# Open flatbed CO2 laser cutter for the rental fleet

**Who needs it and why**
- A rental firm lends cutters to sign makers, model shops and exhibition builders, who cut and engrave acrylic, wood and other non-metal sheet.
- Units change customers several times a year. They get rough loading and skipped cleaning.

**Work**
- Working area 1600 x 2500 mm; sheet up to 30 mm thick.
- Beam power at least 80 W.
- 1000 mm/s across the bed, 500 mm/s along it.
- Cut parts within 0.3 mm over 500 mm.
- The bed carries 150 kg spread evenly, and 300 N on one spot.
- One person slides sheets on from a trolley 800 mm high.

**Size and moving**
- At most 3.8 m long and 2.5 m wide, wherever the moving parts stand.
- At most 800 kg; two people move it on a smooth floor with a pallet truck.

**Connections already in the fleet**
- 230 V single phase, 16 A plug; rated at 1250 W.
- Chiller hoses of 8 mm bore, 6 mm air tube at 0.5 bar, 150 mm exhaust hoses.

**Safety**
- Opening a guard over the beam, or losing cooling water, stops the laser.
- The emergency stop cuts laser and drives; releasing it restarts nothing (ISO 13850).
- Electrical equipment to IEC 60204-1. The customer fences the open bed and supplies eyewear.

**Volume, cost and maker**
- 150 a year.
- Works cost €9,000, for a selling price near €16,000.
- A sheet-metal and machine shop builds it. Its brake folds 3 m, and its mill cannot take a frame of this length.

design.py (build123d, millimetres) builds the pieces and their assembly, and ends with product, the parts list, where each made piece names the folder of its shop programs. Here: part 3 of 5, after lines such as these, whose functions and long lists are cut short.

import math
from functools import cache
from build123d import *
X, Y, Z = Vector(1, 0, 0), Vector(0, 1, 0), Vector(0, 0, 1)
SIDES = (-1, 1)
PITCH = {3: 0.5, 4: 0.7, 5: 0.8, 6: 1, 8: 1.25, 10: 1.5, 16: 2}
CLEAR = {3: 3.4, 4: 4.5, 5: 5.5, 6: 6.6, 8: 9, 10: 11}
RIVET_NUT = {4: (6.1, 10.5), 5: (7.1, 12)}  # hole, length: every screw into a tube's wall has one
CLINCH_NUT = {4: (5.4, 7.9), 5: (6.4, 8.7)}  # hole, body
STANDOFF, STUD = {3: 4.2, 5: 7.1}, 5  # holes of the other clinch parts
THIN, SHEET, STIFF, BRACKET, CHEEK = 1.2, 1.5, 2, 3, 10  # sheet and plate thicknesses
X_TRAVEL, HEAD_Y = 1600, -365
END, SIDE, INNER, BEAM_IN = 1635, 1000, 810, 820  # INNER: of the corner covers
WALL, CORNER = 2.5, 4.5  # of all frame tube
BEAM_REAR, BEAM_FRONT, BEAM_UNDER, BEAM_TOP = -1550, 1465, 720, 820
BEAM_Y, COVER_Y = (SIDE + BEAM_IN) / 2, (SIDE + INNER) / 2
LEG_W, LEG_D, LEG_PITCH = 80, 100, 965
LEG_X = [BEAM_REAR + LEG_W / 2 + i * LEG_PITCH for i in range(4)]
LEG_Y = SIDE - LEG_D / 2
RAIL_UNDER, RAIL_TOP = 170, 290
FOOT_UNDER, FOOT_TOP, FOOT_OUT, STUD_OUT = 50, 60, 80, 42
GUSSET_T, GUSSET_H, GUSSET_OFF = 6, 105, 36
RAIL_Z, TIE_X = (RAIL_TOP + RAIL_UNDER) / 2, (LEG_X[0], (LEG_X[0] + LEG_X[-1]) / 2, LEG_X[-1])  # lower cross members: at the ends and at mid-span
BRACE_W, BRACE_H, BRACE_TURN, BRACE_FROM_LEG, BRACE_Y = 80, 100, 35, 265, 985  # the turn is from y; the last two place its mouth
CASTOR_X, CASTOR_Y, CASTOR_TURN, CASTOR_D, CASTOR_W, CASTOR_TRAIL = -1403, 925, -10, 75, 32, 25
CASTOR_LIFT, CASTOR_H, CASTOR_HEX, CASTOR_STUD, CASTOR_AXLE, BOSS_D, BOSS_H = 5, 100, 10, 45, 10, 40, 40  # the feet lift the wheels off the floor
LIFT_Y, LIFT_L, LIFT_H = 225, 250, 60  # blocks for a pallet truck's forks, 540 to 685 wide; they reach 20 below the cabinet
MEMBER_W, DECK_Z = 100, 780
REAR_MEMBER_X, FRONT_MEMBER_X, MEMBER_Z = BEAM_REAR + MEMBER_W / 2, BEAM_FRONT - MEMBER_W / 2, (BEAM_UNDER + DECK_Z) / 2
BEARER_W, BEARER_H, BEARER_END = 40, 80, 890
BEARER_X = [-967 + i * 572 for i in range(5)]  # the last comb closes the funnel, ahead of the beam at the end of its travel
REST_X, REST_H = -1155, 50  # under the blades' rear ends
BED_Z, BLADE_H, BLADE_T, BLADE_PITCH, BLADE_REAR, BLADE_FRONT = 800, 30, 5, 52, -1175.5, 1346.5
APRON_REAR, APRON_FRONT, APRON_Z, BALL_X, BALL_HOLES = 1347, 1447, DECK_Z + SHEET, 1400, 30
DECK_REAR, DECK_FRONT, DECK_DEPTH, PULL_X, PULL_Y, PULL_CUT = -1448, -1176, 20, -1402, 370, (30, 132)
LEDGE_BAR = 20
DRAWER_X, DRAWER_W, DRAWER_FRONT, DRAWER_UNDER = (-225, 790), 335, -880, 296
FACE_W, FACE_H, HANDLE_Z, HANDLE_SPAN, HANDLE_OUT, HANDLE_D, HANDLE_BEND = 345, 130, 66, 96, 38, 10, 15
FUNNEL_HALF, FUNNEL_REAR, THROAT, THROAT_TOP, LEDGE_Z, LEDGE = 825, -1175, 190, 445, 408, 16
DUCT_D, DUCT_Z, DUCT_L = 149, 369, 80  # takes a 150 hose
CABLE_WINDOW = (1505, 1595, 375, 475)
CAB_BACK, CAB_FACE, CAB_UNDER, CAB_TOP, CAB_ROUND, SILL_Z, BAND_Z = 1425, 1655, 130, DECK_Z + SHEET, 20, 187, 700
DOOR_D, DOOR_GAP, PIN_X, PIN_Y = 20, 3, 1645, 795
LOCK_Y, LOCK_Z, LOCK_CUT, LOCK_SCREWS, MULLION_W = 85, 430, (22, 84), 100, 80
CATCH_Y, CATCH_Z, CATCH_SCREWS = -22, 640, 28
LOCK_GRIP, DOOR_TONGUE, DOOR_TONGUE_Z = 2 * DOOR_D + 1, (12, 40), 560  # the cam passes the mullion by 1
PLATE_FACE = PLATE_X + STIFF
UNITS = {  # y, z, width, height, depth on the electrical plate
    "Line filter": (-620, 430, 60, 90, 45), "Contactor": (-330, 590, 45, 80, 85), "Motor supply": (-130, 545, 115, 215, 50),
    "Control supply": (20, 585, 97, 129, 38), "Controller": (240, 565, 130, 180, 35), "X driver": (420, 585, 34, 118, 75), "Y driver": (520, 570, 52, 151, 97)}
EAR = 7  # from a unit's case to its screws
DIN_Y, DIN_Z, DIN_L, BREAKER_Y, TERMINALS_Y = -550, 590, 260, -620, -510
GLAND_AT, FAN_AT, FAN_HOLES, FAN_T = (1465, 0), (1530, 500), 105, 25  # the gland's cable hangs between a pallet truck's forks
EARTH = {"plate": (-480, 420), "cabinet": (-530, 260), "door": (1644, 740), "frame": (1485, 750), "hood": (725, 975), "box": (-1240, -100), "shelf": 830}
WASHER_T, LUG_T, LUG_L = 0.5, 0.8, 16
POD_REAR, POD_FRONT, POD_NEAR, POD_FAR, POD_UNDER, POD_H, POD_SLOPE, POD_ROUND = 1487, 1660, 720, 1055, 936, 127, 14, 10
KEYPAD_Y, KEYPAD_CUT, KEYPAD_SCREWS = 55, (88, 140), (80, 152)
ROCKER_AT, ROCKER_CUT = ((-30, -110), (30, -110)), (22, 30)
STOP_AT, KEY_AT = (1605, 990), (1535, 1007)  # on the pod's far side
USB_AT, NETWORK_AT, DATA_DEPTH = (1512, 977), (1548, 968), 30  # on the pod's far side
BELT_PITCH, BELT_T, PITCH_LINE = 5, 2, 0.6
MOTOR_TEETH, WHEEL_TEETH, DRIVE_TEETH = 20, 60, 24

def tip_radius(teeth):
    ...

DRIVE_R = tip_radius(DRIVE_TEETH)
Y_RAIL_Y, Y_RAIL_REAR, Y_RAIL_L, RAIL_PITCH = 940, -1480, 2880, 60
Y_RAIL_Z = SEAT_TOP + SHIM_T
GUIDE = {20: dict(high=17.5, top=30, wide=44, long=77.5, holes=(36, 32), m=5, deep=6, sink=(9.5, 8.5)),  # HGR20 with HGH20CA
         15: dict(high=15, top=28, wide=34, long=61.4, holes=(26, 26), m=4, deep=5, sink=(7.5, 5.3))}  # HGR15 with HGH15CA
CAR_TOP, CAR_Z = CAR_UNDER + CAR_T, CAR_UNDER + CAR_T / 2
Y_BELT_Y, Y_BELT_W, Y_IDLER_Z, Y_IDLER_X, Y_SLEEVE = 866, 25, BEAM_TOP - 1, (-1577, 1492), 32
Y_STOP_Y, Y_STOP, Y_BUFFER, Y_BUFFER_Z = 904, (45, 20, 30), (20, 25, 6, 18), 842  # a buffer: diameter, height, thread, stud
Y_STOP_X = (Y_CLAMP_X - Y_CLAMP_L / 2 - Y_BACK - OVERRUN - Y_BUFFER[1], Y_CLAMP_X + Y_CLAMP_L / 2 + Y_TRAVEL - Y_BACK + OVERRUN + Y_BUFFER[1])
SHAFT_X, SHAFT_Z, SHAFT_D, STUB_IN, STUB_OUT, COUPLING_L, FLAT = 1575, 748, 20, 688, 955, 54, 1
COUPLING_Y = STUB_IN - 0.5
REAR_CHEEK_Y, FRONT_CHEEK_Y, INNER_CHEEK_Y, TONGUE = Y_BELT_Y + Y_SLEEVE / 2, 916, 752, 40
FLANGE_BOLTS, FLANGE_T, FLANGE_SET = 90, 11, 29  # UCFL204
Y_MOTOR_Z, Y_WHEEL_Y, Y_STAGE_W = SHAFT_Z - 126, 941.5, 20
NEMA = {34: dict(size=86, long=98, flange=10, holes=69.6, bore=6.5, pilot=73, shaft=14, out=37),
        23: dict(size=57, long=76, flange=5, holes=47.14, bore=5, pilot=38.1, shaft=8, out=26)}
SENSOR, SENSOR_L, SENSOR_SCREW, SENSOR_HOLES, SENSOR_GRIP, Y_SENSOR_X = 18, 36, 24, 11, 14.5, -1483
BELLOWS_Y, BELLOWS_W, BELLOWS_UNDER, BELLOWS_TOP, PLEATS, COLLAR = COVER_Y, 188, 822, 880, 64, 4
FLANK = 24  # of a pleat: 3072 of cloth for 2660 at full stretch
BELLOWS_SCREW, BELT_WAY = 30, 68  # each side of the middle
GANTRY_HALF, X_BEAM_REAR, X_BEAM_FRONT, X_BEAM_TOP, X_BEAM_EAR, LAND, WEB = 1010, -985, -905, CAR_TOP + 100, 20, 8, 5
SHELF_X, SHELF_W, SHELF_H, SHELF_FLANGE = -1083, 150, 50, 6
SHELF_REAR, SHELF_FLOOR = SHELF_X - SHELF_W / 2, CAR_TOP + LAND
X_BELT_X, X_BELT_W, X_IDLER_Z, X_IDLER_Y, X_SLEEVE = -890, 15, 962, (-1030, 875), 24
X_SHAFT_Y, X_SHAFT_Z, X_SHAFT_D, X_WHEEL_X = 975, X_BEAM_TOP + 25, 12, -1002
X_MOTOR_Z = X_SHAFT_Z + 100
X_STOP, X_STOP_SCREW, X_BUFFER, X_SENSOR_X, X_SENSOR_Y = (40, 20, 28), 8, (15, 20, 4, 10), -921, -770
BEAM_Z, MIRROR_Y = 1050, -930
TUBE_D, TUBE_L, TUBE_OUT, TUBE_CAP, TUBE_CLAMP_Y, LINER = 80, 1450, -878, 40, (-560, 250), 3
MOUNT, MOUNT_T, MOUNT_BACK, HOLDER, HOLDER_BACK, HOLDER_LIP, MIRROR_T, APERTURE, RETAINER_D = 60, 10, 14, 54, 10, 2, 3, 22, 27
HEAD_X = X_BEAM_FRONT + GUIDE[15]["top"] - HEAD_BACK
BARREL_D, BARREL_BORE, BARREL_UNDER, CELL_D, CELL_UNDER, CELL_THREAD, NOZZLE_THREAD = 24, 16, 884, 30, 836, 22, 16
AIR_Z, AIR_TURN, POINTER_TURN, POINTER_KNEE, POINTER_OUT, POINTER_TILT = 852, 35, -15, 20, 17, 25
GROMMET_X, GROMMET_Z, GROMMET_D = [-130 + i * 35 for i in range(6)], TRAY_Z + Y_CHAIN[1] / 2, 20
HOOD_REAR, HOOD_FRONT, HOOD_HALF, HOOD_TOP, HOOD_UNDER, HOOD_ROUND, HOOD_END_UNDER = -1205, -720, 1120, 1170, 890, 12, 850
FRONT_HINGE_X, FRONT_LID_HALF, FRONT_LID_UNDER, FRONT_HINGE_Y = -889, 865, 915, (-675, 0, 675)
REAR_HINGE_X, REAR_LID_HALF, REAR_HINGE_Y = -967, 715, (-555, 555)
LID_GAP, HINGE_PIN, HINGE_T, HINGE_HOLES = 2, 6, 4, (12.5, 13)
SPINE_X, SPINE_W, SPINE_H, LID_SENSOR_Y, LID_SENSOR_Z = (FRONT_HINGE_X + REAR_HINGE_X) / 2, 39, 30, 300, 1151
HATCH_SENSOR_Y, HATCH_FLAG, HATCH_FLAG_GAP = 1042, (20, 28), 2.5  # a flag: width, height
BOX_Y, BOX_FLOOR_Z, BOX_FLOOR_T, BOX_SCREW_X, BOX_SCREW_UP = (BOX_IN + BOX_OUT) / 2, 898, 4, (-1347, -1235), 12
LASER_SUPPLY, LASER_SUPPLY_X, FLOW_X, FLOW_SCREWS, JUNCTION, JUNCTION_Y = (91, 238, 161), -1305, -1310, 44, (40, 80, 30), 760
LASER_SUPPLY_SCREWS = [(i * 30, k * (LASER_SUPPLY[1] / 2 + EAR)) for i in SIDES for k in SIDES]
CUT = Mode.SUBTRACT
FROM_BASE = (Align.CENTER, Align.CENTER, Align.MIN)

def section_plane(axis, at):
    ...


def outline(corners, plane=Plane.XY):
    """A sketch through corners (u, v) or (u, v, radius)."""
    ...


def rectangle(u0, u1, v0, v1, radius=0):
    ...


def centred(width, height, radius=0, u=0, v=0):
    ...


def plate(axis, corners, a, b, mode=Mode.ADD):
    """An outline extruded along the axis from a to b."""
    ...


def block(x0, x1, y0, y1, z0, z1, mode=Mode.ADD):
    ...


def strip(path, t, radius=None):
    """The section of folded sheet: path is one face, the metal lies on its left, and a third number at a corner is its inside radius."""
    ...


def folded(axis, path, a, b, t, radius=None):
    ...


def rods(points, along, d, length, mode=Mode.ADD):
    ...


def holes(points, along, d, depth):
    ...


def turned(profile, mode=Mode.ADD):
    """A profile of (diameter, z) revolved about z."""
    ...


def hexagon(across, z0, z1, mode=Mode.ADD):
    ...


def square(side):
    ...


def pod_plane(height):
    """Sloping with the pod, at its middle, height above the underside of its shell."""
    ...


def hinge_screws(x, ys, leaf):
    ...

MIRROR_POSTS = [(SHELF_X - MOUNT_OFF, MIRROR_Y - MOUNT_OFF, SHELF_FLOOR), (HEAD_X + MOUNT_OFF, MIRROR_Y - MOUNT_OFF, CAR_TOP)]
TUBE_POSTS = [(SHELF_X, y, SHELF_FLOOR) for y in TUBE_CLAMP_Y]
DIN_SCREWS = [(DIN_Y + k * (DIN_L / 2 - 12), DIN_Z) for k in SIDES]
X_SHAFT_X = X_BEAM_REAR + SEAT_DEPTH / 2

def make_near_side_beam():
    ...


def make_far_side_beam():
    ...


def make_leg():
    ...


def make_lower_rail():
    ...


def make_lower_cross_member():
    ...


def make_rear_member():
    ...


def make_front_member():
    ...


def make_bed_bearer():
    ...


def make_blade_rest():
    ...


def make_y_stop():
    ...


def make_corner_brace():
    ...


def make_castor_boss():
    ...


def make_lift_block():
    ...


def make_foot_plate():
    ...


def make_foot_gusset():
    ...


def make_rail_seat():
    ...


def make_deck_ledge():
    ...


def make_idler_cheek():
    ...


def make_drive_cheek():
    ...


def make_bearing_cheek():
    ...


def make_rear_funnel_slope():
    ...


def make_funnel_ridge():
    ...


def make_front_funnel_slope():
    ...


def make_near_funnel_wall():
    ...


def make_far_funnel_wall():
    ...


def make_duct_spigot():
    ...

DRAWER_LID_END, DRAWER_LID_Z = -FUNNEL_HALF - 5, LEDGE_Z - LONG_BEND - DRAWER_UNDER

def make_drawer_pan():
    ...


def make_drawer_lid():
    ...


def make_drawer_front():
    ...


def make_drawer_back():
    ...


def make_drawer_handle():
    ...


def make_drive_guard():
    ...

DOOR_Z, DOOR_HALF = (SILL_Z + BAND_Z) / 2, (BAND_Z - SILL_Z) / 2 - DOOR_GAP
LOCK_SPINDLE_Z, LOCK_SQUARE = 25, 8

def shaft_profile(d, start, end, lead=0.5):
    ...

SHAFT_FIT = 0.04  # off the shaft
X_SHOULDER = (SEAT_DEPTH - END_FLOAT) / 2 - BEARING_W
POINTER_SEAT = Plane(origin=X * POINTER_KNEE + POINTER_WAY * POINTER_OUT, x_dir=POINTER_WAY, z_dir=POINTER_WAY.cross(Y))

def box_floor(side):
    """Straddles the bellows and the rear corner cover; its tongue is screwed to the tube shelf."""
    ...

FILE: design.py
def make_far_box_floor():
    with BuildPart() as floor:
        box_floor(1)
        holes([(LASER_SUPPLY_X + u, v, BOX_FLOOR_Z) for u, v in LASER_SUPPLY_SCREWS], -Z, 4, BOX_FLOOR_T)
        holes([(*EARTH["box"], BOX_FLOOR_Z)], -Z, STUD, BOX_FLOOR_T)
    return floor.part


def make_near_box_floor():
    with BuildPart() as floor:
        box_floor(-1)
        holes([(FLOW_X + k * FLOW_SCREWS / 2, 0, BOX_FLOOR_Z) for k in SIDES], -Z, 4, BOX_FLOOR_T)
    return floor.part


# Standard parts and bought units

def thread(d, start, end, pitch=None, male=False):
    return {"male": male, "d": d, "pitch": pitch or PITCH[d], "from": list(start), "to": list(end)}


@cache
def make_standard(name):
    """A screw, nut, O-ring or clinch part by its standard's name."""
    kind, size = name.split()
    d, length = ([float(v) for v in size.lstrip("M").split("x")] + [0])[:2]
    key = {3: 2.5, 4: 3, 5: 4, 6: 5, 8: 6, 10: 8}.get(d)
    shank = [(0, -length), (0.77 * d, -length), (d, min(0.12 * d, 0.6) - length), (d, 0)]
    with BuildPart() as part:
        if kind == "ISO4762":
            head = {3: 5.5, 4: 7, 5: 8.5, 6: 10, 8: 13, 10: 16}[d]
            turned(shank + [(head, 0), (head, 0.9 * d), (0.9 * head, d), (0, d)])
            hexagon(key, 0.45 * d, d, CUT)
        elif kind == "ISO7380":
            head, high = 1.9 * d, 0.55 * d
            turned(shank + [(head, 0), (head, 0.15 * high), (0.9 * head, 0.4 * high), (0.41 * head, high), (0, high)])
            hexagon(0.6 * d, 0.4 * high, high, CUT)
        elif kind == "ISO4017":
            turned(shank + [(0, 0)])
            hexagon(1.6 * d, 0, 0.7 * d)
        elif kind == "ISO4026":
            turned(shank + [(0, 0)])
            hexagon(d / 2, -0.39 * d, 0, CUT)
        elif kind == "TAPPING":
            turned([(0, -length), (0.8, -length), (d, 0.8 * d - length), (d, 0), (8, 0), (8, 2), (5.2, 3.5), (0, 3.5)])
            block(-2, 2, -0.4, 0.4, 1.6, 3.5, CUT)
            block(-0.4, 0.4, -2, 2, 1.6, 3.5, CUT)
        elif kind in ("ISO4032", "ISO4035"):
            across, high = {5: (8, 4.7 if kind == "ISO4032" else 2.5), 8: (13, 6.8), 12: (18, 6), 16: (24, 14.8 if kind == "ISO4032" else 8), 20: (30, 10)}[d]
            hexagon(across, 0, high)
            holes([(0, 0, 0)], Z, d, high)
        elif kind == "ISO10511":
            across, body, high = {4: (7, 3.2, 5), 6: (10, 5.2, 7), 8: (13, 6.8, 9.2)}[d]
            hexagon(across, 0, body)
            turned([(0, body), (0.94 * across, body), (0.8 * across, high), (0, high)])
            holes([(0, 0, 0)], Z, d, high)
        elif kind == "CLINCH":  # this and the next two lock by a knurl and an undercut that the sheet flows into
            shank, body = CLINCH_NUT[d]
            turned([(d, -0.9), (shank, -0.9), (shank, 0), (body, 0), (body, 2), (d, 2)])
        elif kind == "STANDOFF":
            rods([(0, 0, 0)], Z, STANDOFF[d], length)
            holes([(0, 0, 0)], Z, d, length)
        elif kind == "STUD":
            rods([(0, 0, 0)], Z, d, length)
        elif kind == "ORING":
            Torus((d + length) / 2, length / 2)
    return part.part


def make_ring(bore, d, length):
    with BuildPart() as ring:
        turned([(bore, 0), (d, 0), (d, length), (bore, length)])
    return ring.part


def make_rivet_nut(m):
    d, length = RIVET_NUT[m]
    with BuildPart() as nut:  # flush; drawn without the bulge that setting raises behind the wall
        turned([(CLEAR[m], 0), (d, 0), (d, -length), (m, -length), (m, -m), (CLEAR[m], -m)])
    return nut.part


def make_tube_plug():
    with BuildPart() as plug:  # its ribs, 0.5 proud, are drawn as the tube folds them back
        plate("z", centred(BEARER_W, BEARER_H, CORNER), 0, 3)
        plate("z", centred(BEARER_W - 2 * WALL, BEARER_H - 2 * WALL, CORNER - WALL), -12, 0)
        plate("z", centred(BEARER_W - 4 * WALL, BEARER_H - 4 * WALL, 1), -12, 0, CUT)
    return plug.part


def make_levelling_foot():
    with BuildPart() as foot:
        turned([(0, 0), (84, 0), (88, 3), (88, 12), (82, 13), (82, 16), (86, 17), (84, 23), (66, 29), (28, 33), (16, 33), (16, 168), (13, 170), (0, 170)])
    return foot.part


CASTOR_CROWN, CASTOR_RACE, CASTOR_CHEEK = CASTOR_H - 16, CASTOR_H - 7, CASTOR_W / 2 + 0.5


def make_castor_stem():
    top = CASTOR_H + CASTOR_HEX + CASTOR_STUD
    with BuildPart() as stem:  # king pin, upper ball race, hexagon and stud; z = 0 is the wheel's lowest point
        turned([(0, CASTOR_CROWN - 4), (30, CASTOR_CROWN - 4), (30, CASTOR_CROWN - 0.1), (14, CASTOR_CROWN - 0.1), (14, CASTOR_RACE), (58, CASTOR_RACE), (58, CASTOR_H - 3), (50, CASTOR_H),
                (16, CASTOR_H), (16, top - 1.5), (13, top), (0, top)])
        hexagon(24, CASTOR_H, CASTOR_H + CASTOR_HEX)
    return stem.part


def make_castor_fork():
    axle, outer = CASTOR_D / 2, CASTOR_CHEEK + 4
    with BuildPart() as fork:
        turned([(14.1, CASTOR_CROWN), (54, CASTOR_CROWN), (58, CASTOR_CROWN + 3), (58, CASTOR_RACE - 0.05), (14.1, CASTOR_RACE - 0.05)])
        for s in SIDES:
            plate("x", [(-18, CASTOR_CROWN + 2), (-18, CASTOR_CROWN - 12, 12), (CASTOR_TRAIL - 6, axle - 13, 11), (CASTOR_TRAIL + 15, axle - 13, 11), (CASTOR_TRAIL + 11, CASTOR_CROWN - 14, 20), (18, CASTOR_CROWN + 2)],
                  s * CASTOR_CHEEK, s * outer)
        rods([(-outer, CASTOR_TRAIL, axle)], X, CASTOR_AXLE, 2 * outer)
        rods([(outer, CASTOR_TRAIL, axle)], X, 16, 5)  # the axle's head
        rods([(-outer, CASTOR_TRAIL, axle)], -X, 20, 6)  # brake cam and its rocking pedal
        plate("x", strip([(CASTOR_TRAIL - 24, axle + 9), (CASTOR_TRAIL, axle + 5), (CASTOR_TRAIL + 20, axle + 16)], 3, 10), -outer - 1, -outer - 13)
    return fork.part


def make_castor_wheel():
    half, bore, rim = CASTOR_W / 2, CASTOR_AXLE + 0.1, CASTOR_D / 2
    with BuildPart() as wheel:
        revolve(outline([(bore / 2, -half), (rim, -half, 12), (rim, half, 12), (bore / 2, half)], Plane.XZ), Axis.Z)
        for s in SIDES:
            turned([(22, s * half), (50, s * half), (48, s * (half - 6)), (24, s * (half - 6))], CUT)
    return wheel.part


def make_ball_unit():
    with BuildPart() as unit:
        plate("z", centred(26, BALL_HOLES + 12, 12), 0, SHEET)
        turned([(0, 0), (22, 0), (22, 9), (15, 12.5), (0, 12.5)])
        with Locations((0, 0, BED_Z - APRON_Z - STIFF - 8)):
            Sphere(8)
        holes([(0, k * BALL_HOLES / 2, 0) for k in SIDES], Z, CLEAR[4], SHEET)
    return unit.part


def barbed_body(width, length, depth, panel):
    """A body for a cut-out width x length, with a barb on each long side that catches under the panel."""
    half = width / 2 - 0.15
    block(-half, half, 0.15 - length / 2, length / 2 - 0.15, -depth, 0)
    plate("y", [(-half - 0.6, -panel - 0.1), (half + 0.6, -panel - 0.1), (half, -panel - 6), (-half, -panel - 6)], -length / 4, length / 4)


def make_recessed_pull():
    with BuildPart() as pull:
        barbed_body(PULL_CUT[0], PULL_CUT[1] - 2, 16, SHEET)
        plate("z", centred(PULL_CUT[0] + 8, PULL_CUT[1] + 8, 3), 0, 2)
        plate("z", centred(PULL_CUT[0] - 4, PULL_CUT[1] - 8, 4), -14, 2, CUT)
    return pull.part


def make_rocker_switch():
    with BuildPart() as switch:
        barbed_body(*ROCKER_CUT, 24, SHEET)
        plate("z", centred(ROCKER_CUT[0] + 4, ROCKER_CUT[1] + 4, 2), 0, 2)
        plate("x", [(-12, 2), (12, 2), (12, 7), (0, 4), (-12, 3)], -9, 9)
        block(-9.5, 9.5, -13.5, 13.5, -20, -1, CUT)
    return switch.part


def make_keypad():
    with BuildPart() as keypad:
        plate("z", centred(KEYPAD_CUT[0] + 14, KEYPAD_CUT[1] + 24, 5), 0, 6)
        plate("z", centred(KEYPAD_CUT[0] - 1, KEYPAD_CUT[1] - 1, 3), -22, 0)
        plate("z", centred(52, 72, 1, -14, -30), 5, 6, CUT)  # display
        with Locations(*[(u, v, 6) for u in range(-33, 40, 17) for v in (22, 40, 58)], *[(30, v, 6) for v in range(-58, 10, 18)]):
            Box(11, 13, 0.8, align=FROM_BASE)
        holes([(i * KEYPAD_SCREWS[0] / 2, k * KEYPAD_SCREWS[1] / 2, 0) for i in SIDES for k in SIDES], Z, 3, 5.2)
    return keypad.part


def make_operator(mushroom):
    """A 22 mm panel switch: a stop button or a key switch."""
    head = [(30, 0), (30, 8), (18, 8), (18, 16), (40, 16), (40, 24), (28, 30), (0, 31)] if mushroom else [(29, 0), (29, 6), (20, 12), (0, 12)]
    with BuildPart() as switch:
        turned([(0, -45), (19, -45), (19, -16), (22, -16), (22, 0)] + head)
        if not mushroom:
            plate("y", rectangle(-9, 9, 10, 32, 5), -1, 1)
    return switch.part


def make_data_socket(width, height):
    """A 22 mm feed-through with the same socket at both ends."""
    with BuildPart() as socket:
        turned([(0, -DATA_DEPTH), (21, -DATA_DEPTH), (21, -16), (22, -16), (22, 0), (27, 0), (27, 2), (25, 3), (0, 3)])
        plate("z", centred(width, height), -9, 3, CUT)
        plate("z", centred(width, height), -DATA_DEPTH, 12 - DATA_DEPTH, CUT)
    return socket.part


def make_lock_body():
    with BuildPart() as body:
        plate("z", centred(LOCK_CUT[0] + 6, LOCK_SCREWS + 14, 12), 0, 8)
        plate("z", centred(LOCK_CUT[0] - 0.5, LOCK_CUT[1] - 0.5, 3), -12, 0)
        plate("z", centred(16, 56, 6, 0, -20), 8, 11)
        rods([(0, LOCK_SPINDLE_Z, 0)], -Z, 18, LOCK_GRIP - 0.2)
        holes([(0, LOCK_SPINDLE_Z, 8)], -Z, 12.1, LOCK_GRIP + 8)
        holes([(0, k * LOCK_SCREWS / 2, 0) for k in SIDES], Z, 4, 7.5)
    return body.part


def make_lock_spindle():
    end = -LOCK_GRIP - BRACKET
    with BuildPart() as spindle:
        turned([(0, -LOCK_GRIP), (12, -LOCK_GRIP), (12, 8.1), (19, 8.1), (19, 13), (0, 13)])
        block(-LOCK_SQUARE / 2, LOCK_SQUARE / 2, -LOCK_SQUARE / 2, LOCK_SQUARE / 2, end + 0.2, -LOCK_GRIP)
        holes([(0, 0, end)], Z, 5, 12)
        block(-0.8, 0.8, -4, 4, 10, 13, CUT)
    return spindle.part


def make_door_catch():
    with BuildPart() as catch:
        plate("z", centred(15, CATCH_SCREWS + 14, 2), 0, DOOR_D - SHEET)
        holes([(0, k * CATCH_SCREWS / 2, 0) for k in SIDES], Z, 3, 9)
    return catch.part


def make_hinge_leaf(moving):
    way, spans = (1, [(-9, 9)]) if moving else (-1, [(-22, -9.2), (9.2, 22)])
    with BuildPart() as leaf:
        plate("z", rectangle(way * 5.3, way * 20, -22, 22, 2), 0, HINGE_T)
        for a, b in spans:
            block(0, way * 8, a, b, 1, HINGE_T)
            rods([(0, a, HINGE_PIN)], Y, 10, b - a)
        rods([(0, -22, HINGE_PIN)], Y, 5.1 if moving else 5, 44, CUT if moving else Mode.ADD)
        holes([(u, v, 0) for u, v in hinge_screws(0, [0], way)], Z, CLEAR[4], HINGE_T)
    return leaf.part


def rail_section(size, gap=0):
    half, high = size / 2 + gap, GUIDE[size]["high"] + gap
    right = [(half, 0), (half, 0.3 * high), (half - 2, 0.45 * high), (half - 2, 0.65 * high), (half, 0.8 * high), (half, high - 1), (half - 1, high)]
    return right + [(-u, v) for u, v in right[::-1]]


def make_guide_rail(size, start, end, screws):
    guide = GUIDE[size]
    with BuildPart() as rail:
        plate("x", rail_section(size), start, end)
        holes([(x, 0, guide["high"]) for x in screws], -Z, CLEAR[guide["m"]], guide["high"])
        holes([(x, 0, guide["high"]) for x in screws], -Z, *guide["sink"])
    return rail.part


def block_holes(size):
    along, across = GUIDE[size]["holes"]
    return [Vector(i * along / 2, k * across / 2, GUIDE[size]["top"]) for i in SIDES for k in SIDES]


def make_guide_block(size):
    guide = GUIDE[size]
    half, long = guide["wide"] / 2, guide["long"] / 2
    with BuildPart() as runner:
        block(11 - long, long - 11, -half, half, 4.5, guide["top"])
        block(-long, long, 0.5 - half, half - 0.5, 4.5, guide["top"] - 1)  # end caps and wipers
        plate("x", rail_section(size, 0.08), -long, long, CUT)
        holes(block_holes(size), -Z, guide["m"], guide["deep"])
    return runner.part


def make_stepper(frame):
    motor = NEMA[frame]
    size, long, flange, nook = motor["size"], motor["long"], motor["flange"], (motor["size"] - motor["holes"]) / 2 + 1.1 * motor["bore"]
    with BuildPart() as case:
        plate("z", centred(size, size, 5), -long, 0)
        for u, v in square(size):
            plate("z", centred(2 * nook, 2 * nook, 3, u, v), -long, -flange, CUT)
        rods([(0, 0, 0)], Z, motor["pilot"], 1.6)
        holes([(0, 0, 1.6)], -Z, motor["shaft"] + 0.1, long - 8)
        holes([(u, v, 0) for u, v in square(motor["holes"])], -Z, motor["bore"], flange)
    return case.part


def make_stepper_shaft(frame):
    motor = NEMA[frame]
    with BuildPart() as shaft:
        turned(shaft_profile(motor["shaft"] - 0.01, 10 - motor["long"], motor["out"]))
        block(motor["shaft"] / 2 - FLAT, motor["shaft"], -motor["shaft"], motor["shaft"], 8, motor["out"], CUT)
    return shaft.part


def make_pulley(teeth, belt, bore, set_screw=0):
    """A flanged HTD 5M pulley about z, with set screws along x and y."""
    radius, half = tip_radius(teeth), belt / 2 + 1
    with BuildPart() as pulley:
        Cylinder(radius, 2 * half)
        with PolarLocations(radius - 0.6, teeth):
            Cylinder(1.55, 2 * half, mode=CUT)
        rods([(0, 0, half), (0, 0, -half - 1.5)], Z, 2 * radius + 6, 1.5)
        Cylinder(bore / 2, 4 * half, mode=CUT)
        for way in (X, Y) if set_screw else ():
            holes([(0, 0, 0)], way, set_screw, radius)
    return pulley.part


def make_idler_sleeve(length):
    with BuildPart() as sleeve:
        turned([(8.2, -length / 2), (15, -length / 2), (15, length / 2), (8.2, length / 2)])
    return sleeve.part


def belt_loop(wheels, grow):
    """The outline round wheels (u, v, radius), given anticlockwise."""
    normals = []
    for (u, v, r), (u2, v2, r2) in zip(wheels, wheels[1:] + wheels[:1]):
        normals.append(math.atan2(v2 - v, u2 - u) - math.acos((r - r2) / math.hypot(u2 - u, v2 - v)))
    with BuildSketch() as sketch:
        with BuildLine():
            arcs = []
            for (u, v, r), start, end in zip(wheels, normals[-1:] + normals[:-1], normals):
                wrap = (end - start) % math.tau
                arcs.append(ThreePointArc(*[(u + (r + grow) * math.cos(start + wrap * f), v + (r + grow) * math.sin(start + wrap * f)) for f in (0, 0.5, 1)]))
            for arc, following in zip(arcs, arcs[1:] + arcs[:1]):
                Line(arc @ 1, following @ 0)
        make_face()
    return sketch.sketch


def make_belt(wheels, width):
    with BuildPart() as belt:  # its back only, without teeth; the long belts are open-ended and meet in their clamps
        extrude(belt_loop(wheels, BELT_T), width / 2, both=True)
        extrude(belt_loop(wheels, 0), width / 2, both=True, mode=CUT)
    return belt.part

def make_flange_bearing():
    with BuildPart() as housing:
        extrude(belt_loop([(-FLANGE_BOLTS / 2, 0, 11.5), (0, -0.1, 30), (FLANGE_BOLTS / 2, 0, 11.5), (0, 0.1, 30)], 0), FLANGE_T, dir=Z)
        rods([(0, 0, 0)], Z, 58, 25.5)
        holes([(0, 0, 0)], Z, 29.1, 25.5)
        holes([(k * FLANGE_BOLTS / 2, 0, 0) for k in SIDES], Z, 12, FLANGE_T)
    return housing.part


def make_bearing_insert():
    with BuildPart() as ring:
        turned([(SHAFT_D, 2.3), (29, 2.3), (29, 33.3), (SHAFT_D, 33.3)])
        holes([(0, 0, FLANGE_SET)], X, 5, SHAFT_D)
    return ring.part


def make_coupling():
    with BuildPart() as coupling:
        turned([(SHAFT_D, -COUPLING_L / 2), (40, -COUPLING_L / 2), (40, COUPLING_L / 2), (SHAFT_D, COUPLING_L / 2)])
        holes([(0, 0, k * COUPLING_L / 4) for k in SIDES], X, 6, 20)
    return coupling.part


def make_buffer(d, high, m, stud):
    with BuildPart() as buffer:
        turned([(0, -stud), (m, -stud), (m, 0), (d, 0), (d, high - 1), (d - 2, high), (0, high)])
    return buffer.part


def make_sensor():
    with BuildPart() as sensor:  # senses through its top, 8 behind the nose at x = 0
        plate("x", rectangle(-SENSOR / 2, SENSOR / 2, 0, SENSOR, 1), -SENSOR_L, 0)
        holes([(-SENSOR_SCREW, k * SENSOR_HOLES / 2, 0) for k in SIDES], Z, CLEAR[3], SENSOR)
        holes([(-SENSOR_SCREW, k * SENSOR_HOLES / 2, SENSOR_GRIP) for k in SIDES], Z, 5.8, SENSOR)
    return sensor.part


def make_bellows(length):
    """Pleated way cover, open below, with a flat collar at each end."""
    half_pitch = (length - 2 * COLLAR) / (2 * PLEATS)
    depth = math.sqrt(FLANK**2 - half_pitch**2)
    skin = round(0.5 * FLANK / half_pitch, 1)  # 0.5 thick, measured across the slope

    def fold(x, inset):
        half, top = BELLOWS_W / 2 - inset, BELLOWS_TOP - inset
        corners = [(-half, BELLOWS_UNDER), (-half, top), (half, top), (half, BELLOWS_UNDER), (half - skin, BELLOWS_UNDER), (half - skin, top - skin), (skin - half, top - skin), (skin - half, BELLOWS_UNDER)]
        return outline(corners, section_plane("x", x))

    with BuildPart() as bellows:
        loft([fold(0, 0), *[fold(COLLAR + i * half_pitch, depth * (i % 2)) for i in range(2 * PLEATS + 1)], fold(length, 0)], ruled=True, clean=False)
    return bellows.part


def make_chain(sizes, fixed, moving, screws, m):
    """A cable chain: its lower run lies on z = 0 from the loop at x = 0 to the fixed end, its upper run reaches the moving end."""
    width, high, wall, radius, link = sizes
    bar, foot, centre = high / 8, 0.6 * link, radius + high / 2
    with BuildPart() as chain:
        for y in (-width / 2, width / 2 - wall):
            folded("y", [(moving + foot, 2 * radius + high), (-centre, 2 * radius + high), (-centre, 0), (fixed + foot, 0)], y, y + wall, high, radius - high / 2)
        links = [Location((x, 0, high / 2)) for x in range(link // 2, int(fixed - link), link)]
        links += [Location((x, 0, high / 2 + 2 * radius)) for x in range(link // 2, int(moving - link), link)]
        links += [Location((0, 0, centre), (0, a, 0)) * Location((0, 0, -radius)) for a in (18, 54, 90, 126, 162)]
        with Locations(*[at * Location((0, 0, k * (high / 2 - 0.7 * bar))) for at in links for k in SIDES]):
            Box(0.3 * link, width - wall, bar)
        with Locations(*[at * Location((0.3 * link, k * width / 2, 0), (90, 0, 0)) for at in links for k in SIDES]):
            Cylinder(high / 6, wall / 2, mode=CUT)
        for x, z in ((fixed, 0), (moving, 2 * radius)):
            block(x - foot, x + foot, -width / 2, width / 2, z, z + 2)
            holes([(x + u, v, z) for u, v in screws], Z, CLEAR[m], 2)
    return chain.part


TUBE_PORTS = (TUBE_CAP + 70, TUBE_L - TUBE_CAP - 70)  # water out, water in


def make_laser_tube():
    a, b = TUBE_CAP, TUBE_L - TUBE_CAP
    with BuildPart() as tube:  # gas jacket round the water-cooled bore
        turned([(9, a), (30, a), (30, a + 20), (TUBE_D, a + 50), (TUBE_D, b - 50), (30, b - 20), (30, b), (9, b)])
        turned([(24, a + 24), (TUBE_D - 4, a + 52), (TUBE_D - 4, b - 52), (24, b - 24)], CUT)
        rods([(11, 0, z) for z in TUBE_PORTS], X, 9, TUBE_D / 2 + 7)
    return tube.part


def make_tube_cap():
    with BuildPart() as cap:
        turned([(9, 0), (36, 0), (36, 16), *[(d, z + dz) for z in (18, 25, 32) for d, dz in ((36, 0), (28, 0), (28, 3), (36, 3))], (36, TUBE_CAP), (9, TUBE_CAP)])
    return cap.part


def make_anode_boot():
    with BuildPart() as boot:  # stretched over the tube's end cap
        turned([(35.6, -4), (44, -4), (44, TUBE_CAP + 2), (40, TUBE_CAP + 4), (0, TUBE_CAP + 4), (0, TUBE_CAP), (35.6, TUBE_CAP)])
        holes([(0, 0, 8)], -X, 6, 22)
    return boot.part


def make_disc(d, thick):
    with BuildPart() as disc:
        rods([(0, 0, 0)], Z, d, thick)
    return disc.part


def make_thumb_screw(length):
    with BuildPart() as screw:  # its tip is at the origin
        turned([(0, 0), (3.8, 0), (5, 0.6), (5, length), (13, length), (14, length + 0.5), (14, length + 7.5), (13, length + 8), (0, length + 8)])
        with Locations((0, 0, length + 4)), PolarLocations(7.2, 12):
            Cylinder(0.7, 8, mode=CUT)
    return screw.part


def make_air_elbow():
    with BuildPart() as elbow:
        turned([(0, -5), (5, -5), (5, 0), (9, 0), (9, 20), (0, 20)])
        rods([(0, 0, 14)], X, 11, 20)
        holes([(0, 0, -5)], Z, 2.5, 20)
        holes([(20, 0, 14)], -X, 6, 21)
    return elbow.part


def make_pointer():
    with BuildPart() as pointer:
        turned([(0, -12), (12, -12), (12, SHEET), (16, SHEET), (16, 8), (12, 8), (12, 28), (0, 28)])
    return pointer.part


def make_unit(width, height, depth):
    """A cased electrical unit with two mounting ears, cooling ribs and a terminal strip along its lower edge."""
    with BuildPart() as unit:
        block(-width / 2, width / 2, -height / 2, height / 2, 0, depth)
        plate("z", centred(min(width, 30), height + 4 * EAR, 3), 0, STIFF)
        block(-width / 2, width / 2, -height / 2, 16 - height / 2, depth - 12, depth, CUT)
        block(2 - width / 2, width / 2 - 2, 2 - height / 2, 14 - height / 2, depth - 12, depth)
        with Locations(*[(0, v, depth) for v in range(26 - height // 2, height // 2 - 6, 12)]):
            Box(0.7 * width, 4, 2, mode=CUT)
        holes([(0, k * (height / 2 + EAR), 0) for k in SIDES], Z, CLEAR[4], STIFF)
    return unit.part


def make_din_rail():
    with BuildPart() as rail:  # EN 60715, 35 x 7.5
        folded("x", [(-17.5, 6.5), (-13.5, 6.5), (-13.5, 0), (13.5, 0), (13.5, 6.5), (17.5, 6.5)], -DIN_L / 2, DIN_L / 2, 1, 0.5)
        holes([(y - DIN_Y, 0, 0) for y, _ in DIN_SCREWS], Z, CLEAR[4], 1)
    return rail.part


def make_din_device(width, height, depth):
    with BuildPart() as device:
        half = height / 2
        plate("x", [(-half, 3.5), (half, 3.5), (half, depth - 18), (half - 16, depth - 18), (half - 16, depth), (16 - half, depth), (16 - half, depth - 18), (-half, depth - 18)], -width / 2, width / 2)
        block(-width, width, -15.5, 15.5, 0, 7.5, CUT)
        block(-width, width, -17.55, 17.55, 6.5, 7.5, CUT)
    return device.part


def make_fan():
    with BuildPart() as fan:
        plate("z", centred(120, 120, 6), 0, FAN_T)
        holes([(0, 0, 0)], Z, 114, FAN_T)
        rods([(0, 0, 2)], Z, 42, 21)
        with Locations((0, 0, 12)), PolarLocations(38, 7):
            Box(42, 22, 1.5, rotation=(35, 0, 0))
        holes([(u, v, 0) for u, v in square(FAN_HOLES)], Z, CLEAR[4], FAN_T)
    return fan.part


def make_toothed_washer(m):
    with BuildPart() as washer:  # DIN 6797 A
        turned([(m + 0.3, 0), (2 * m, 0), (2 * m, WASHER_T), (m + 0.3, WASHER_T)])
        with PolarLocations(m, 8):
            Box(0.48 * m, 0.28 * m, 2, mode=CUT)
    return washer.part


def make_ring_terminal():
    with BuildPart() as lug:  # its barrel points along +x
        plate("z", rectangle(-4.5, 10, -4.5, 4.5, 4.4), 0, LUG_T)
        rods([(7, 0, 2.4)], X, 4.4, LUG_L - 7)
        holes([(0, 0, 0)], Z, 5.3, LUG_T)
    return lug.part


def make_weld_nut():
    with BuildPart() as nut:  # DIN 929 M16
        hexagon(24, 0, 13)
        holes([(0, 0, 0)], Z, 16, 13)
    return nut.part


def make_union(end_d, end_l):
    """A bulkhead union with a hose tail or a push-in collar at each end; its thread points to -z."""
    with BuildPart() as union:
        hexagon(20, 0, 6)
        rods([(0, 0, 0)], -Z, 16, 14)
        rods([(0, 0, 6 + end_l)], -Z, end_d, 20 + 2 * end_l)
        holes([(0, 0, 6 + end_l)], -Z, 6, 20 + 2 * end_l)
    return union.part


def make_gland(m, bore):
    """Its thread points to -z."""
    with BuildPart() as gland:
        hexagon(m + 4, 0, 6)
        turned([(0, -14), (m, -14), (m, 0), (m + 2, 6), (m + 2, 18), (m - 4, 24), (0, 24)])
        holes([(0, 0, 24)], -Z, bore, 40)
    return gland.part


def make_grommet():
    d = GROMMET_D
    with BuildPart() as grommet:
        turned([(14, -WALL - 3), (d - 1, -WALL - 3), (d + 2, -WALL - 1), (d + 2, -WALL), (d, -WALL), (d, 0), (d + 4, 0), (d + 4, 2), (14, 2)])
    return grommet.part


def make_window_grommet():
    x0, x1, z0, z1 = CABLE_WINDOW
    edge = lambda by: rectangle(x0 - by, x1 + by, z0 - by, z1 + by, 15 + by)
    with BuildPart() as grommet:
        for by, start, end in ((4, -2, 0), (0, 0, SHEET), (1, SHEET, 2.9)):
            plate("y", edge(by), start, end)
        plate("y", edge(-3), -2, 3, CUT)
    return grommet.part


def make_mains_plug():
    with BuildPart() as plug:
        turned([(0, 0), (44, 0), (44, 30), (56, 32), (56, 42), (48, 46), (46, 85), (30, 105), (16, 125), (0, 125)])
        holes([(0, 0, 0)], Z, 38, 26)
        rods([(u, v, 26) for u, v in ((0, 10), (-9, -5), (9, -5))], -Z, 5, 22)
    return plug.part


def make_laser_supply():
    width, length, high = LASER_SUPPLY
    with BuildPart() as supply:
        block(-width / 2, width / 2, -length / 2, length / 2, 0, high)
        plate("z", centred(width, length + 4 * EAR, 3), 0, STIFF)
        holes([(-width / 2, 0, high / 2)], X, 110, 3)  # fan
        holes([(u, v, 0) for u, v in LASER_SUPPLY_SCREWS], Z, CLEAR[4], STIFF)
    return supply.part


FLOW_L, FLOW_Z = 90, 16


def make_flow_switch():
    with BuildPart() as switch:
        block(-14, 14, -25, 25, 0, 36)
        plate("z", centred(FLOW_SCREWS + 12, 16, 3), 0, STIFF)
        rods([(0, -FLOW_L / 2, FLOW_Z)], Y, 9, FLOW_L)
        holes([(0, -FLOW_L / 2, FLOW_Z)], Y, 6, FLOW_L)
        holes([(k * FLOW_SCREWS / 2, 0, 0) for k in SIDES], Z, CLEAR[4], STIFF)
    return switch.part


# Placing and listing copies

PIECES, SHAPES, COPIES, BODIES = {}, {}, {}, {"frame": []}
WASHER_SEATS, WASHERS = {4: [], 5: []}, {}  # by thread: place and body; by screw: its washer
WHITE, BLACK = "#e6e6ea paint", "#161618 paint"
FRAME = ("mild steel S235", WHITE)
PANEL = ("steel DC01", WHITE)
PLATED = ("mild steel S235", "zinc steel")
ANODISED = ("aluminium 6061-T6", "#1c1c1f anodised")
EXTRUDED = ("aluminium 6063-T6", "aluminium")
SHAFTING = ("steel C45", "blackened steel")


def at(x=0, y=0, z=0, up=Z, right=None):
    return Location(Plane(origin=(x, y, z), z_dir=up, x_dir=right or (X if abs(Vector(up).normalized().X) < 0.01 else Z.cross(Vector(up)))))


def beside(x, y, z, side):
    """On the far side as built; on the near side turned round."""
    return at(x, side * y, z, right=X * side)


def lay(name, shape, places, body):
    """body: one name, or one for each copy."""
    for place, owner in zip(places, [body] * len(places) if isinstance(body, str) else body):
        copy = f"{name}-{len(COPIES.setdefault(name, {})) + 1}"
        COPIES[name][copy], SHAPES[copy] = place * shape, shape
        BODIES.setdefault(owner, []).append(copy)
    return list(COPIES[name].values())


def made(name, shape, stock, places, body="frame", **more):
    PIECES[name] = {"folder": name.lower().replace(" ", "_"), "material": stock[0], "finish": stock[1], **more}
    return lay(name, shape, places, body)


def bought(name, shape, what, material, finish, places, body="frame", **more):
    PIECES[name] = {"bought": what, "material": material, "finish": finish, **more}
    return lay(name, shape, places, body)


def standard(name, what, places, body="frame", **more):
    PIECES[name] = {"bought": what, **more}
    return lay(name, make_standard(what), places, body)


def locked(name, kind, m, length, places, body="frame", **look):
    """Screws with a short grip: each head stands on a toothed washer."""
    screws = standard(name, f"{kind} M{m}x{length}", [place * at(z=WASHER_T) for place in places], body, **look)
    for copy, place in zip(COPIES[name], places):
        WASHER_SEATS[m].append((place, body))
        WASHERS[copy] = f"Lock washer M{m}-{len(WASHER_SEATS[m])}"
    return screws


def lock_washers(m):
    places, bodies = zip(*WASHER_SEATS[m])
    return bought(f"Lock washer M{m}", make_toothed_washer(m), f"toothed lock washer DIN 6797 A M{m}", "spring steel", "zinc steel", places, bodies)


def washers_first(screws):
    return [batch for batch in ([WASHERS[copy] for copy in screws if copy in WASHERS], screws) if batch]


def heads(points, out):
    return [at(*p, up=out) for p in points]


def both(points, out=Y):
    """Fasteners given on the far side, and their twins on the near side."""
    return [at(x, s * y, z, up=Vector(out.X, s * out.Y, out.Z)) for s in SIDES for x, y, z in points]


def grub(hub, tip, length, way=X):
    """A set screw along the hub's x, with its tip at that radius."""
    return hub * at(*(way * (tip + length)), up=way)


def grubs(hub, d, length, fit=SHAFT_FIT):
    """A pulley's two set screws: one on the shaft's flat, one square to it."""
    return [grub(hub, d / 2 - FLAT, length), grub(hub, (d - fit) / 2, length, Y)]


def every(*names):
    return [copy for name in names for copy in (COPIES[name] if name in COPIES else [name])]


def copy_of(name):
    return COPIES[name.rpartition("-")[0]][name]


def beneath(grips, up=Z):
    """Places on the axes of screws that are laid already, as far under each head as it clamps."""
    return [copy_of(copy).location * at(z=-grip, up=up) for name, grip in grips.items() for copy in every(name)]


def on_side(name, side):
    return [copy for copy in every(name) if copy_of(copy).bounding_box(optimal=False).center().Y * side > 0]


def seams(first, *others, how="weld"):
    """A join wherever a copy of the first piece meets a copy of the others."""
    boxes = {copy: copy_of(copy).bounding_box(optimal=False) for copy in every(first, *others)}
    meet = lambda a, b: all(p - 0.6 <= t and s - 0.6 <= q for p, q, s, t in zip(a.min, a.max, b.min, b.max))
    return [[a, b, how] for a in every(first) for b in every(*others) if a != b and meet(boxes[a], boxes[b])]


def put(names, way=Z, travel=150):
    return [{"put": every(*names) if isinstance(names, list) else every(names), "from": list(way), "travel": travel}]


def sides(name, way=Y, travel=150):
    """The far copies come from this way, the near ones from its mirror image."""
    return [step for s in SIDES for step in put(on_side(name, s), (way.X, s * way.Y, way.Z), travel)]


def together(names, way=Z, travel=150):
    """The parts of a bought unit, unit by unit."""
    return [step for copies in zip(*map(every, names)) for step in put(list(copies), way, travel)]


def strung(*names, how="threaded"):
    return [{"put": [copy], "in_place": how} for copy in every(*names)]


def lead(names, *moves):
    """By several straight moves, given from its place outward."""
    return [{"put": every(*names), "path": [list(move) for move in moves]}]


def drive(*names, travel=None, then=()):
    """Each copy goes in along its own axis, after the moves that bring it there; those that point the same way go in together."""
    steps = []
    for name in names:
        ways = {}
        for copy in every(name):
            axes = Plane(copy_of(copy).location)
            ways.setdefault(tuple(round(v, 5) + 0 for v in axes.z_dir), []).append(copy)
        reach = travel or round(SHAPES[copy].bounding_box(optimal=False).size.Z) + 12
        for way, copies in ways.items():
            for batch in washers_first(copies):
                steps += lead(batch, Vector(way) * reach, *then) if then else put(batch, way, reach)
    return steps


def group(name, steps, way=Z, travel=300):
    return [{"group": name, "steps": steps}, {"put": ["@" + name], "from": list(way), "travel": travel}]


def run(body, d, *corners):
    """Points and directions along straight runs, with bends of four diameters where there is room."""
    points = [Vector(p) for p in corners]
    ways = [(b - a).normalized() for a, b in zip(points, points[1:])]
    way = [(points[0], ways[0])]
    for k, (corner, a, b) in enumerate(zip(points[1:], ways, ways[1:])):
        room = min((corner - points[k]).length * (0.5 if k else 0.98), (corner - points[k + 2]).length * (0.5 if k + 3 < len(points) else 0.98))
        reach = min(4 * d * math.tan(math.radians(a.get_angle(b)) / 2), room - 0.05)
        way += [(corner - a * reach, a), (corner + b * reach, b)]
    return [[body, [round(v, 2) for v in p], [round(v, 4) for v in direction]] for p, direction in way + [(points[-1], ways[-1])]]


def cable(d, finish, *runs):
    return {"d": d, "finish": finish, "through": [point for part in runs for point in part]}


if __name__ == "__main__":
    legs = [(x, s) for s in SIDES for x in LEG_X]
    braces = [at(x - k * BRACE_FROM_LEG, s * BRACE_Y, RAIL_UNDER - BRACE_H / 2, up=Z * k * s, right=(Y * -s).rotate(Axis.Z, k * s * BRACE_TURN)) for s in SIDES for k, x in zip(SIDES, TIE_X[::2])]
    castors = [Location((CASTOR_X, s * CASTOR_Y, CASTOR_LIFT), (0, 0, CASTOR_TURN)) for s in SIDES]
    castor_axles = [place * at(0, CASTOR_TRAIL, CASTOR_D / 2, up=X) for place in castors]
    castor_forks, castor_wheels = ["near castor", "far castor"], ["near castor wheel", "far castor wheel"]
    beam_z, deck_x = (BEAM_TOP + BEAM_UNDER) / 2, (DECK_REAR + DECK_FRONT) / 2
    cheek_y = (INNER + SHEET / 2, SIDE - SHEET / 2)
    drawers, doors = ["rear drawer", "front drawer"], ["near door", "near door", "far door", "far door"]
    on_plate = lambda y, z, x=PLATE_FACE: at(x, y, z, up=X)
    lock, pod_top = at(CAB_FACE, LOCK_Y, LOCK_Z, up=X), pod_plane(POD_H).location
    operators = [at(x, POD_FAR, z, up=Y) for x, z in (STOP_AT, KEY_AT, USB_AT, NETWORK_AT)]

    on_shaft = lambda y, s: at(SHAFT_X, s * y, SHAFT_Z, up=Y * s)
    y_bearings = [at(SHAFT_X, s * y, SHAFT_Z, up=Y * -s, right=way) for s in SIDES for y, way in ((INNER_CHEEK_Y, X), (FRONT_CHEEK_Y, Z))]
    y_inserts = [at(SHAFT_X, s * y, SHAFT_Z, up=Y * -s) for s in SIDES for y in (INNER_CHEEK_Y, FRONT_CHEEK_Y)]
    y_pulleys, y_wheel, couplings = [on_shaft(Y_BELT_Y, s) for s in SIDES], on_shaft(Y_WHEEL_Y, 1), [on_shaft(COUPLING_Y, s) for s in SIDES]
    y_motor, y_pinion = at(SHAFT_X, FRONT_CHEEK_Y, Y_MOTOR_Z, up=Y), at(SHAFT_X, Y_WHEEL_Y, Y_MOTOR_Z, up=Y)
    y_idlers = [at(x, s * Y_BELT_Y, Y_IDLER_Z, up=Y) for s in SIDES for x in Y_IDLER_X]
    y_idler_bodies = ["near Y idler", "near Y guide", "far Y idler", "far Y guide"]
    y_loop = [(Y_IDLER_X[0], Y_IDLER_Z, DRIVE_R), (SHAFT_X, SHAFT_Z, DRIVE_R), (Y_IDLER_X[1], Y_IDLER_Z, DRIVE_R)]
    stage = lambda u, wheel_z, motor_z: [(u, wheel_z, tip_radius(WHEEL_TEETH)), (u, motor_z, tip_radius(MOTOR_TEETH))]

    on_x_shaft = lambda x, z=X_SHAFT_Z: at(x, X_SHAFT_Y, z, up=X)
    x_pulley, x_wheel, x_pinion = on_x_shaft(X_BELT_X), on_x_shaft(X_WHEEL_X), on_x_shaft(X_WHEEL_X, X_MOTOR_Z)
    x_motor = at(X_BEAM_REAR, X_SHAFT_Y, X_MOTOR_Z, up=-X, right=Y)
    x_bearings = [at(X_SHAFT_X + s * X_SHOULDER, X_SHAFT_Y, X_SHAFT_Z, up=X * s) for s in SIDES]
    x_idlers = [at(X_BELT_X, y, X_IDLER_Z, up=X) for y in X_IDLER_Y]
    x_loop = [(y, X_IDLER_Z, DRIVE_R) for y in X_IDLER_Y] + [(X_SHAFT_Y, X_SHAFT_Z, DRIVE_R)]
    sensors = [at(Y_SENSOR_X, Y_RAIL_Y, Y_RAIL_Z), at(X_SENSOR_X, X_SENSOR_Y, X_BEAM_TOP, right=Y)]
    lid_sensors = [at(SPINE_X + s * SPINE_W / 2, LID_SENSOR_Y, LID_SENSOR_Z, up=X * s, right=Y) for s in SIDES]
    hatch_sensors = [at(SPINE_X + SPINE_W / 2, s * HATCH_SENSOR_Y, LID_SENSOR_Z, up=X, right=Y * s) for s in SIDES]
    sensor_screws = lambda places: [place * at(-SENSOR_SCREW, k * SENSOR_HOLES / 2, SENSOR_GRIP) for place in places for k in SIDES]

    head = at(HEAD_X, HEAD_Y)
    on_head = lambda points, out: [head * place for place in heads(points, out)]
    mirrors = [at(SHELF_X, MIRROR_Y, BEAM_Z, up=X + Y), at(HEAD_X, MIRROR_Y, BEAM_Z, up=Y - X), at(HEAD_X, HEAD_Y, BEAM_Z, up=-Y - Z, right=Y - Z)]
    mirror_bodies = ["gantry", "gantry", "head"]
    per_mirror = lambda count: [body for body in mirror_bodies for _ in range(count)]
    sockets, clamps = [at(*p) for p in TUBE_POSTS + MIRROR_POSTS], [at(SHELF_X, y, BEAM_Z, up=-Y) for y in TUBE_CLAMP_Y]
    cell = head * Location((0, 0, CELL_UNDER), (0, 0, AIR_TURN))
    elbow = cell * at(CELL_D / 2, 0, AIR_Z - CELL_UNDER, up=X, right=Z)
    bracket = head * Location((0, 0, BARREL_UNDER - SHEET), (0, 0, POINTER_TURN))
    pointer = bracket * POINTER_SEAT.location

    hinges = [at(FRONT_HINGE_X, y, HOOD_TOP) for y in FRONT_HINGE_Y] + [at(REAR_HINGE_X, y, HOOD_TOP, right=-X) for y in REAR_HINGE_Y]
    lids = ["front lid"] * len(FRONT_HINGE_Y) + ["rear lid"] * len(REAR_HINGE_Y)
    hinge_holes = [hinge * at(u, v) for hinge in hinges for leaf in SIDES for u, v in hinge_screws(0, [0], leaf)]
    hinge_owners = [owner for body in lids for owner in ("gantry", "gantry", body, body)]

    door_floor = DOOR_Z - DOOR_HALF + SHEET
    studs = {  # each earthed sheet: its ring terminal's seat, its thickness, its body
        "Electrical plate-1": (at(PLATE_FACE, *EARTH["plate"], up=X, right=Z), STIFF, "frame"), "Cabinet shell-1": (at(CAB_BACK + SHEET, *EARTH["cabinet"], up=X, right=Z), SHEET, "frame"),
        "Near door-1": (beside(*EARTH["door"], door_floor, -1) * at(right=Y), SHEET, "near door"), "Far door-1": (beside(*EARTH["door"], door_floor, 1) * at(right=Y), SHEET, "far door"),
        "Hood-1": (at(HOOD_REAR + THIN, *EARTH["hood"], up=X, right=Y), THIN, "gantry"), "Far box floor-1": (at(0, BOX_Y) * at(*EARTH["box"], BOX_FLOOR_Z, right=Y), BOX_FLOOR_T, "gantry")}
    earths = [seat for seat, _, _ in studs.values()] + [at(EARTH["frame"][0], -INNER_CHEEK_Y, EARTH["frame"][1], up=Y, right=-Z), at(SHELF_X, EARTH["shelf"], SHELF_FLOOR, right=-X)]
    earth_owners, on_lugs = [body for _, _, body in studs.values()] + ["frame", "gantry"], [seat * at(z=WASHER_T + LUG_T) for seat in earths]

    tapped = lambda m, points, way, depth: [thread(m, Vector(p), Vector(p) + way * depth) for p in points]
    hub_thread = lambda m, bore, radius, z=0: [thread(m, (radius, 0, z), (bore / 2, 0, z))]
    rivet_nuts = lambda m, grips: bought(f"Rivet nut M{m}", make_rivet_nut(m), f"blind rivet nut M{m}, small head, grip 0.5 to 3", "steel", "zinc steel", beneath(grips), threads=tapped(m, [(0, 0, -m)], -Z, RIVET_NUT[m][1] - m))
    fine = lambda d, z0, z1, male=True, pitch=1: thread(d, (0, 0, z0), (0, 0, z1), pitch, male)
    frame_thread = thread(6, (0, -MOUNT / 2, -MOUNT_BACK - MOUNT_T / 2), (0, -(RETAINER_D + 3) / 2, -MOUNT_BACK - MOUNT_T / 2))
    Y_MOTOR, X_MOTOR = "stepper motor NEMA 34, 6.8 N m, 48 V 5 A", "stepper motor NEMA 23, 2 N m, 48 V 3 A"
    Y_IDLER, X_IDLER = "idler pulley HTD 5M, 24 teeth, 25 wide, on sealed ball bearings", "idler pulley HTD 5M, 24 teeth, 15 wide, on sealed ball bearings"
    HINGE, LOCK, TUBE = "constant torque hinge 40 x 44, 5 N m", "cabinet cam lock, quarter turn", "CO2 laser tube 100 W, 80 x 1450, water cooled"
    CASTOR = f"swivel castor {CASTOR_D} x {CASTOR_W}, 250 kg, M16 stem, with side brake"
    BELLOWS = f"way cover bellows {BELLOWS_W} x {BELLOWS_TOP - BELLOWS_UNDER}, {PLEATS} pleats"
    bellows_screws = lambda x, out: both([(x, BELLOWS_Y + k * BELLOWS_SCREW, CAR_Z) for k in SIDES], out)
    SENSOR_TYPE, FLANGE_BEARING = "inductive proximity switch 24 V, 18 x 18 x 36, top sensing, 5 mm", "flange bearing unit UCFL204"
    unit = lambda name, what, grams, finish: bought(name, make_unit(*UNITS[name][2:]), what, "aluminium", finish, [on_plate(*UNITS[name][:2])], grams=grams)
    pulley = lambda name, teeth, belt, bore, m, places, body: bought(name, make_pulley(teeth, belt, bore, m), f"timing pulley HTD 5M, {teeth} teeth, {belt} wide, bore {bore}", "aluminium", "aluminium", places, body,
                                                                     threads=[thread(m, way * (tip_radius(teeth) - 2), way * bore / 2) for way in (X, Y)])
    belt = lambda name, wheels, width, what, places, body: bought(name, make_belt(wheels, width), f"timing belt HTD 5M, {width} wide, {what}", "rubber", "black rubber", places, body)

    assembly = Compound(children=[
        *made("Near side beam", make_near_side_beam(), FRAME, [at(0, -BEAM_Y, beam_z)]),  # Near side beam
        *made("Far side beam", make_far_side_beam(), FRAME, [at(0, BEAM_Y, beam_z)]),  # Far side beam
        *made("Leg", make_leg(), FRAME, [beside(x, LEG_Y, FOOT_TOP, s) for x, s in legs]),  # Leg
        *made("Lower rail", make_lower_rail(), FRAME, [at(x + LEG_PITCH / 2, s * LEG_Y, RAIL_Z) for s in SIDES for x in LEG_X[:-1]]),  # Lower rail
        *made("Lower cross member", make_lower_cross_member(), FRAME, [at(x, 0, RAIL_Z, right=X if x > LEG_X[0] else -X) for x in TIE_X]),  # Lower cross member
        *made("Rear member", make_rear_member(), FRAME, [at(REAR_MEMBER_X, 0, MEMBER_Z)]),  # Rear member
        *made("Front member", make_front_member(), FRAME, [at(FRONT_MEMBER_X, 0, MEMBER_Z)]),  # Front member
        *made("Bed bearer", make_bed_bearer(), (FRAME[0], BLACK), [at(x, 0, BEAM_UNDER - BEARER_H / 2) for x in BEARER_X]),  # Bed bearer
        *bought("Bearer plug", make_tube_plug(), "ribbed tube plug 80 x 40", "LDPE", "black plastic", both([(x, BEARER_END, BEAM_UNDER - BEARER_H / 2) for x in BEARER_X])),  # Bearer plug
        *made("Blade rest", make_blade_rest(), (FRAME[0], BLACK), [at(REST_X, 0, BED_Z - BLADE_H - REST_H / 2)]),  # Blade rest
        *made("Y stop", make_y_stop(), FRAME, [at(x, s * Y_STOP_Y, BEAM_TOP, right=X * -k) for s in SIDES for x, k in zip(Y_STOP_X, SIDES)]),  # Y stop
        *made("Corner brace", make_corner_brace(), FRAME, braces),  # Corner brace
        *made("Castor boss", make_castor_boss(), FRAME, [at(CASTOR_X, s * CASTOR_Y, RAIL_UNDER - BOSS_H) for s in SIDES], threads=tapped(16, [(0, 0, 0)], Z, BOSS_H)),  # Castor boss
        *made("Lift block", make_lift_block(), FRAME, [at(TIE_X[-1], s * LIFT_Y, RAIL_UNDER - LIFT_H / 2) for s in SIDES]),  # Lift block
        *made("Foot plate", make_foot_plate(), FRAME, [beside(x, LEG_Y, FOOT_UNDER, s) for x, s in legs], threads=tapped(16, [(0, LEG_D / 2 + STUD_OUT, 0)], Z, FOOT_TOP - FOOT_UNDER)),  # Foot plate
        *made("Foot gusset", make_foot_gusset(), FRAME, [beside(x + k * GUSSET_OFF, SIDE, FOOT_TOP, s) for x, s in legs for k in SIDES]),  # Foot gusset
        *made("Rail seat", make_rail_seat(), FRAME, [at(0, s * Y_RAIL_Y, BEAM_TOP) for s in SIDES]),  # Rail seat
        *made("Deck ledge", make_deck_ledge(), FRAME, [at(deck_x, s * (BEAM_IN - LEDGE_BAR / 2), DECK_Z - DECK_DEPTH) for s in SIDES]),  # Deck ledge
        *made("Idler cheek", make_idler_cheek(), FRAME, [at(0, s * (REAR_CHEEK_Y + CHEEK / 2)) for s in SIDES]),  # Idler cheek
        *made("Drive cheek", make_drive_cheek(), FRAME, [at(0, s * (FRONT_CHEEK_Y + CHEEK / 2)) for s in SIDES]),  # Drive cheek
        *made("Bearing cheek", make_bearing_cheek(), FRAME, [at(0, s * (INNER_CHEEK_Y + CHEEK / 2)) for s in SIDES]),  # Bearing cheek
        *made("Drive guard", make_drive_guard(), PANEL, [beside(BEAM_FRONT + SHEET / 2, 0, 0, s) for s in SIDES]),  # Drive guard
        *bought("Levelling foot", make_levelling_foot(), "levelling foot M16 x 135, pad 88", "steel", "zinc steel", [at(x, s * (SIDE + STUD_OUT)) for x, s in legs], grams=750, threads=[fine(16, 33, 170, pitch=2)]),  # Levelling foot
        *standard("Foot nut", "ISO4035 M16", [at(x, s * (SIDE + STUD_OUT), FOOT_UNDER, up=-Z) for x, s in legs]),  # Foot nut
        *bought("Castor stem", make_castor_stem(), CASTOR, "steel", BLACK, castors, grams=190, threads=[fine(16, CASTOR_H + CASTOR_HEX, CASTOR_H + CASTOR_HEX + CASTOR_STUD, pitch=2)]),  # Castor stem
        *bought("Castor fork", make_castor_fork(), CASTOR, "steel", BLACK, castors, castor_forks, grams=330),  # Castor fork
        *bought("Castor wheel", make_castor_wheel(), CASTOR, "PA6", "black plastic", castor_axles, castor_wheels, grams=130),  # Castor wheel
        *standard("Castor nut", "ISO4032 M16", [at(CASTOR_X, s * CASTOR_Y, RAIL_UNDER - BOSS_H, up=-Z) for s in SIDES], finish="blackened steel"),  # Castor nut

        *made("Rear funnel slope", make_rear_funnel_slope(), (PANEL[0], BLACK), [at()]),  # Rear funnel slope
        *made("Funnel ridge", make_funnel_ridge(), (PANEL[0], BLACK), [at()]),  # Funnel ridge
        *made("Front funnel slope", make_front_funnel_slope(), (PANEL[0], BLACK), [at()]),  # Front funnel slope
        *made("Near funnel wall", make_near_funnel_wall(), PANEL, [at(0, -FUNNEL_HALF - THIN / 2)]),  # Near funnel wall
        *made("Far funnel wall", make_far_funnel_wall(), PANEL, [at(0, FUNNEL_HALF + THIN / 2)]),  # Far funnel wall
        *made("Duct spigot", make_duct_spigot(), PANEL, [at(x, FUNNEL_HALF + THIN, DUCT_Z, up=Y) for x in DRAWER_X]),  # Duct spigot
        *made("Drawer pan", make_drawer_pan(), PANEL, [at(x, 0, DRAWER_UNDER) for x in DRAWER_X], drawers),  # Drawer pan
        *made("Drawer lid", make_drawer_lid(), PANEL, [at(x, 0, DRAWER_UNDER + DRAWER_LID_Z) for x in DRAWER_X], drawers),  # Drawer lid
        *made("Drawer front", make_drawer_front(), PANEL, [at(x, DRAWER_FRONT, DRAWER_UNDER) for x in DRAWER_X], drawers),  # Drawer front
        *made("Drawer back", make_drawer_back(), PANEL, [at(x, FUNNEL_HALF, DRAWER_UNDER) for x in DRAWER_X], drawers),  # Drawer back
        *made("Drawer handle", make_drawer_handle(), FRAME, [at(x, DRAWER_FRONT - STIFF, DRAWER_UNDER + HANDLE_Z) for x in DRAWER_X], drawers),  # Drawer handle
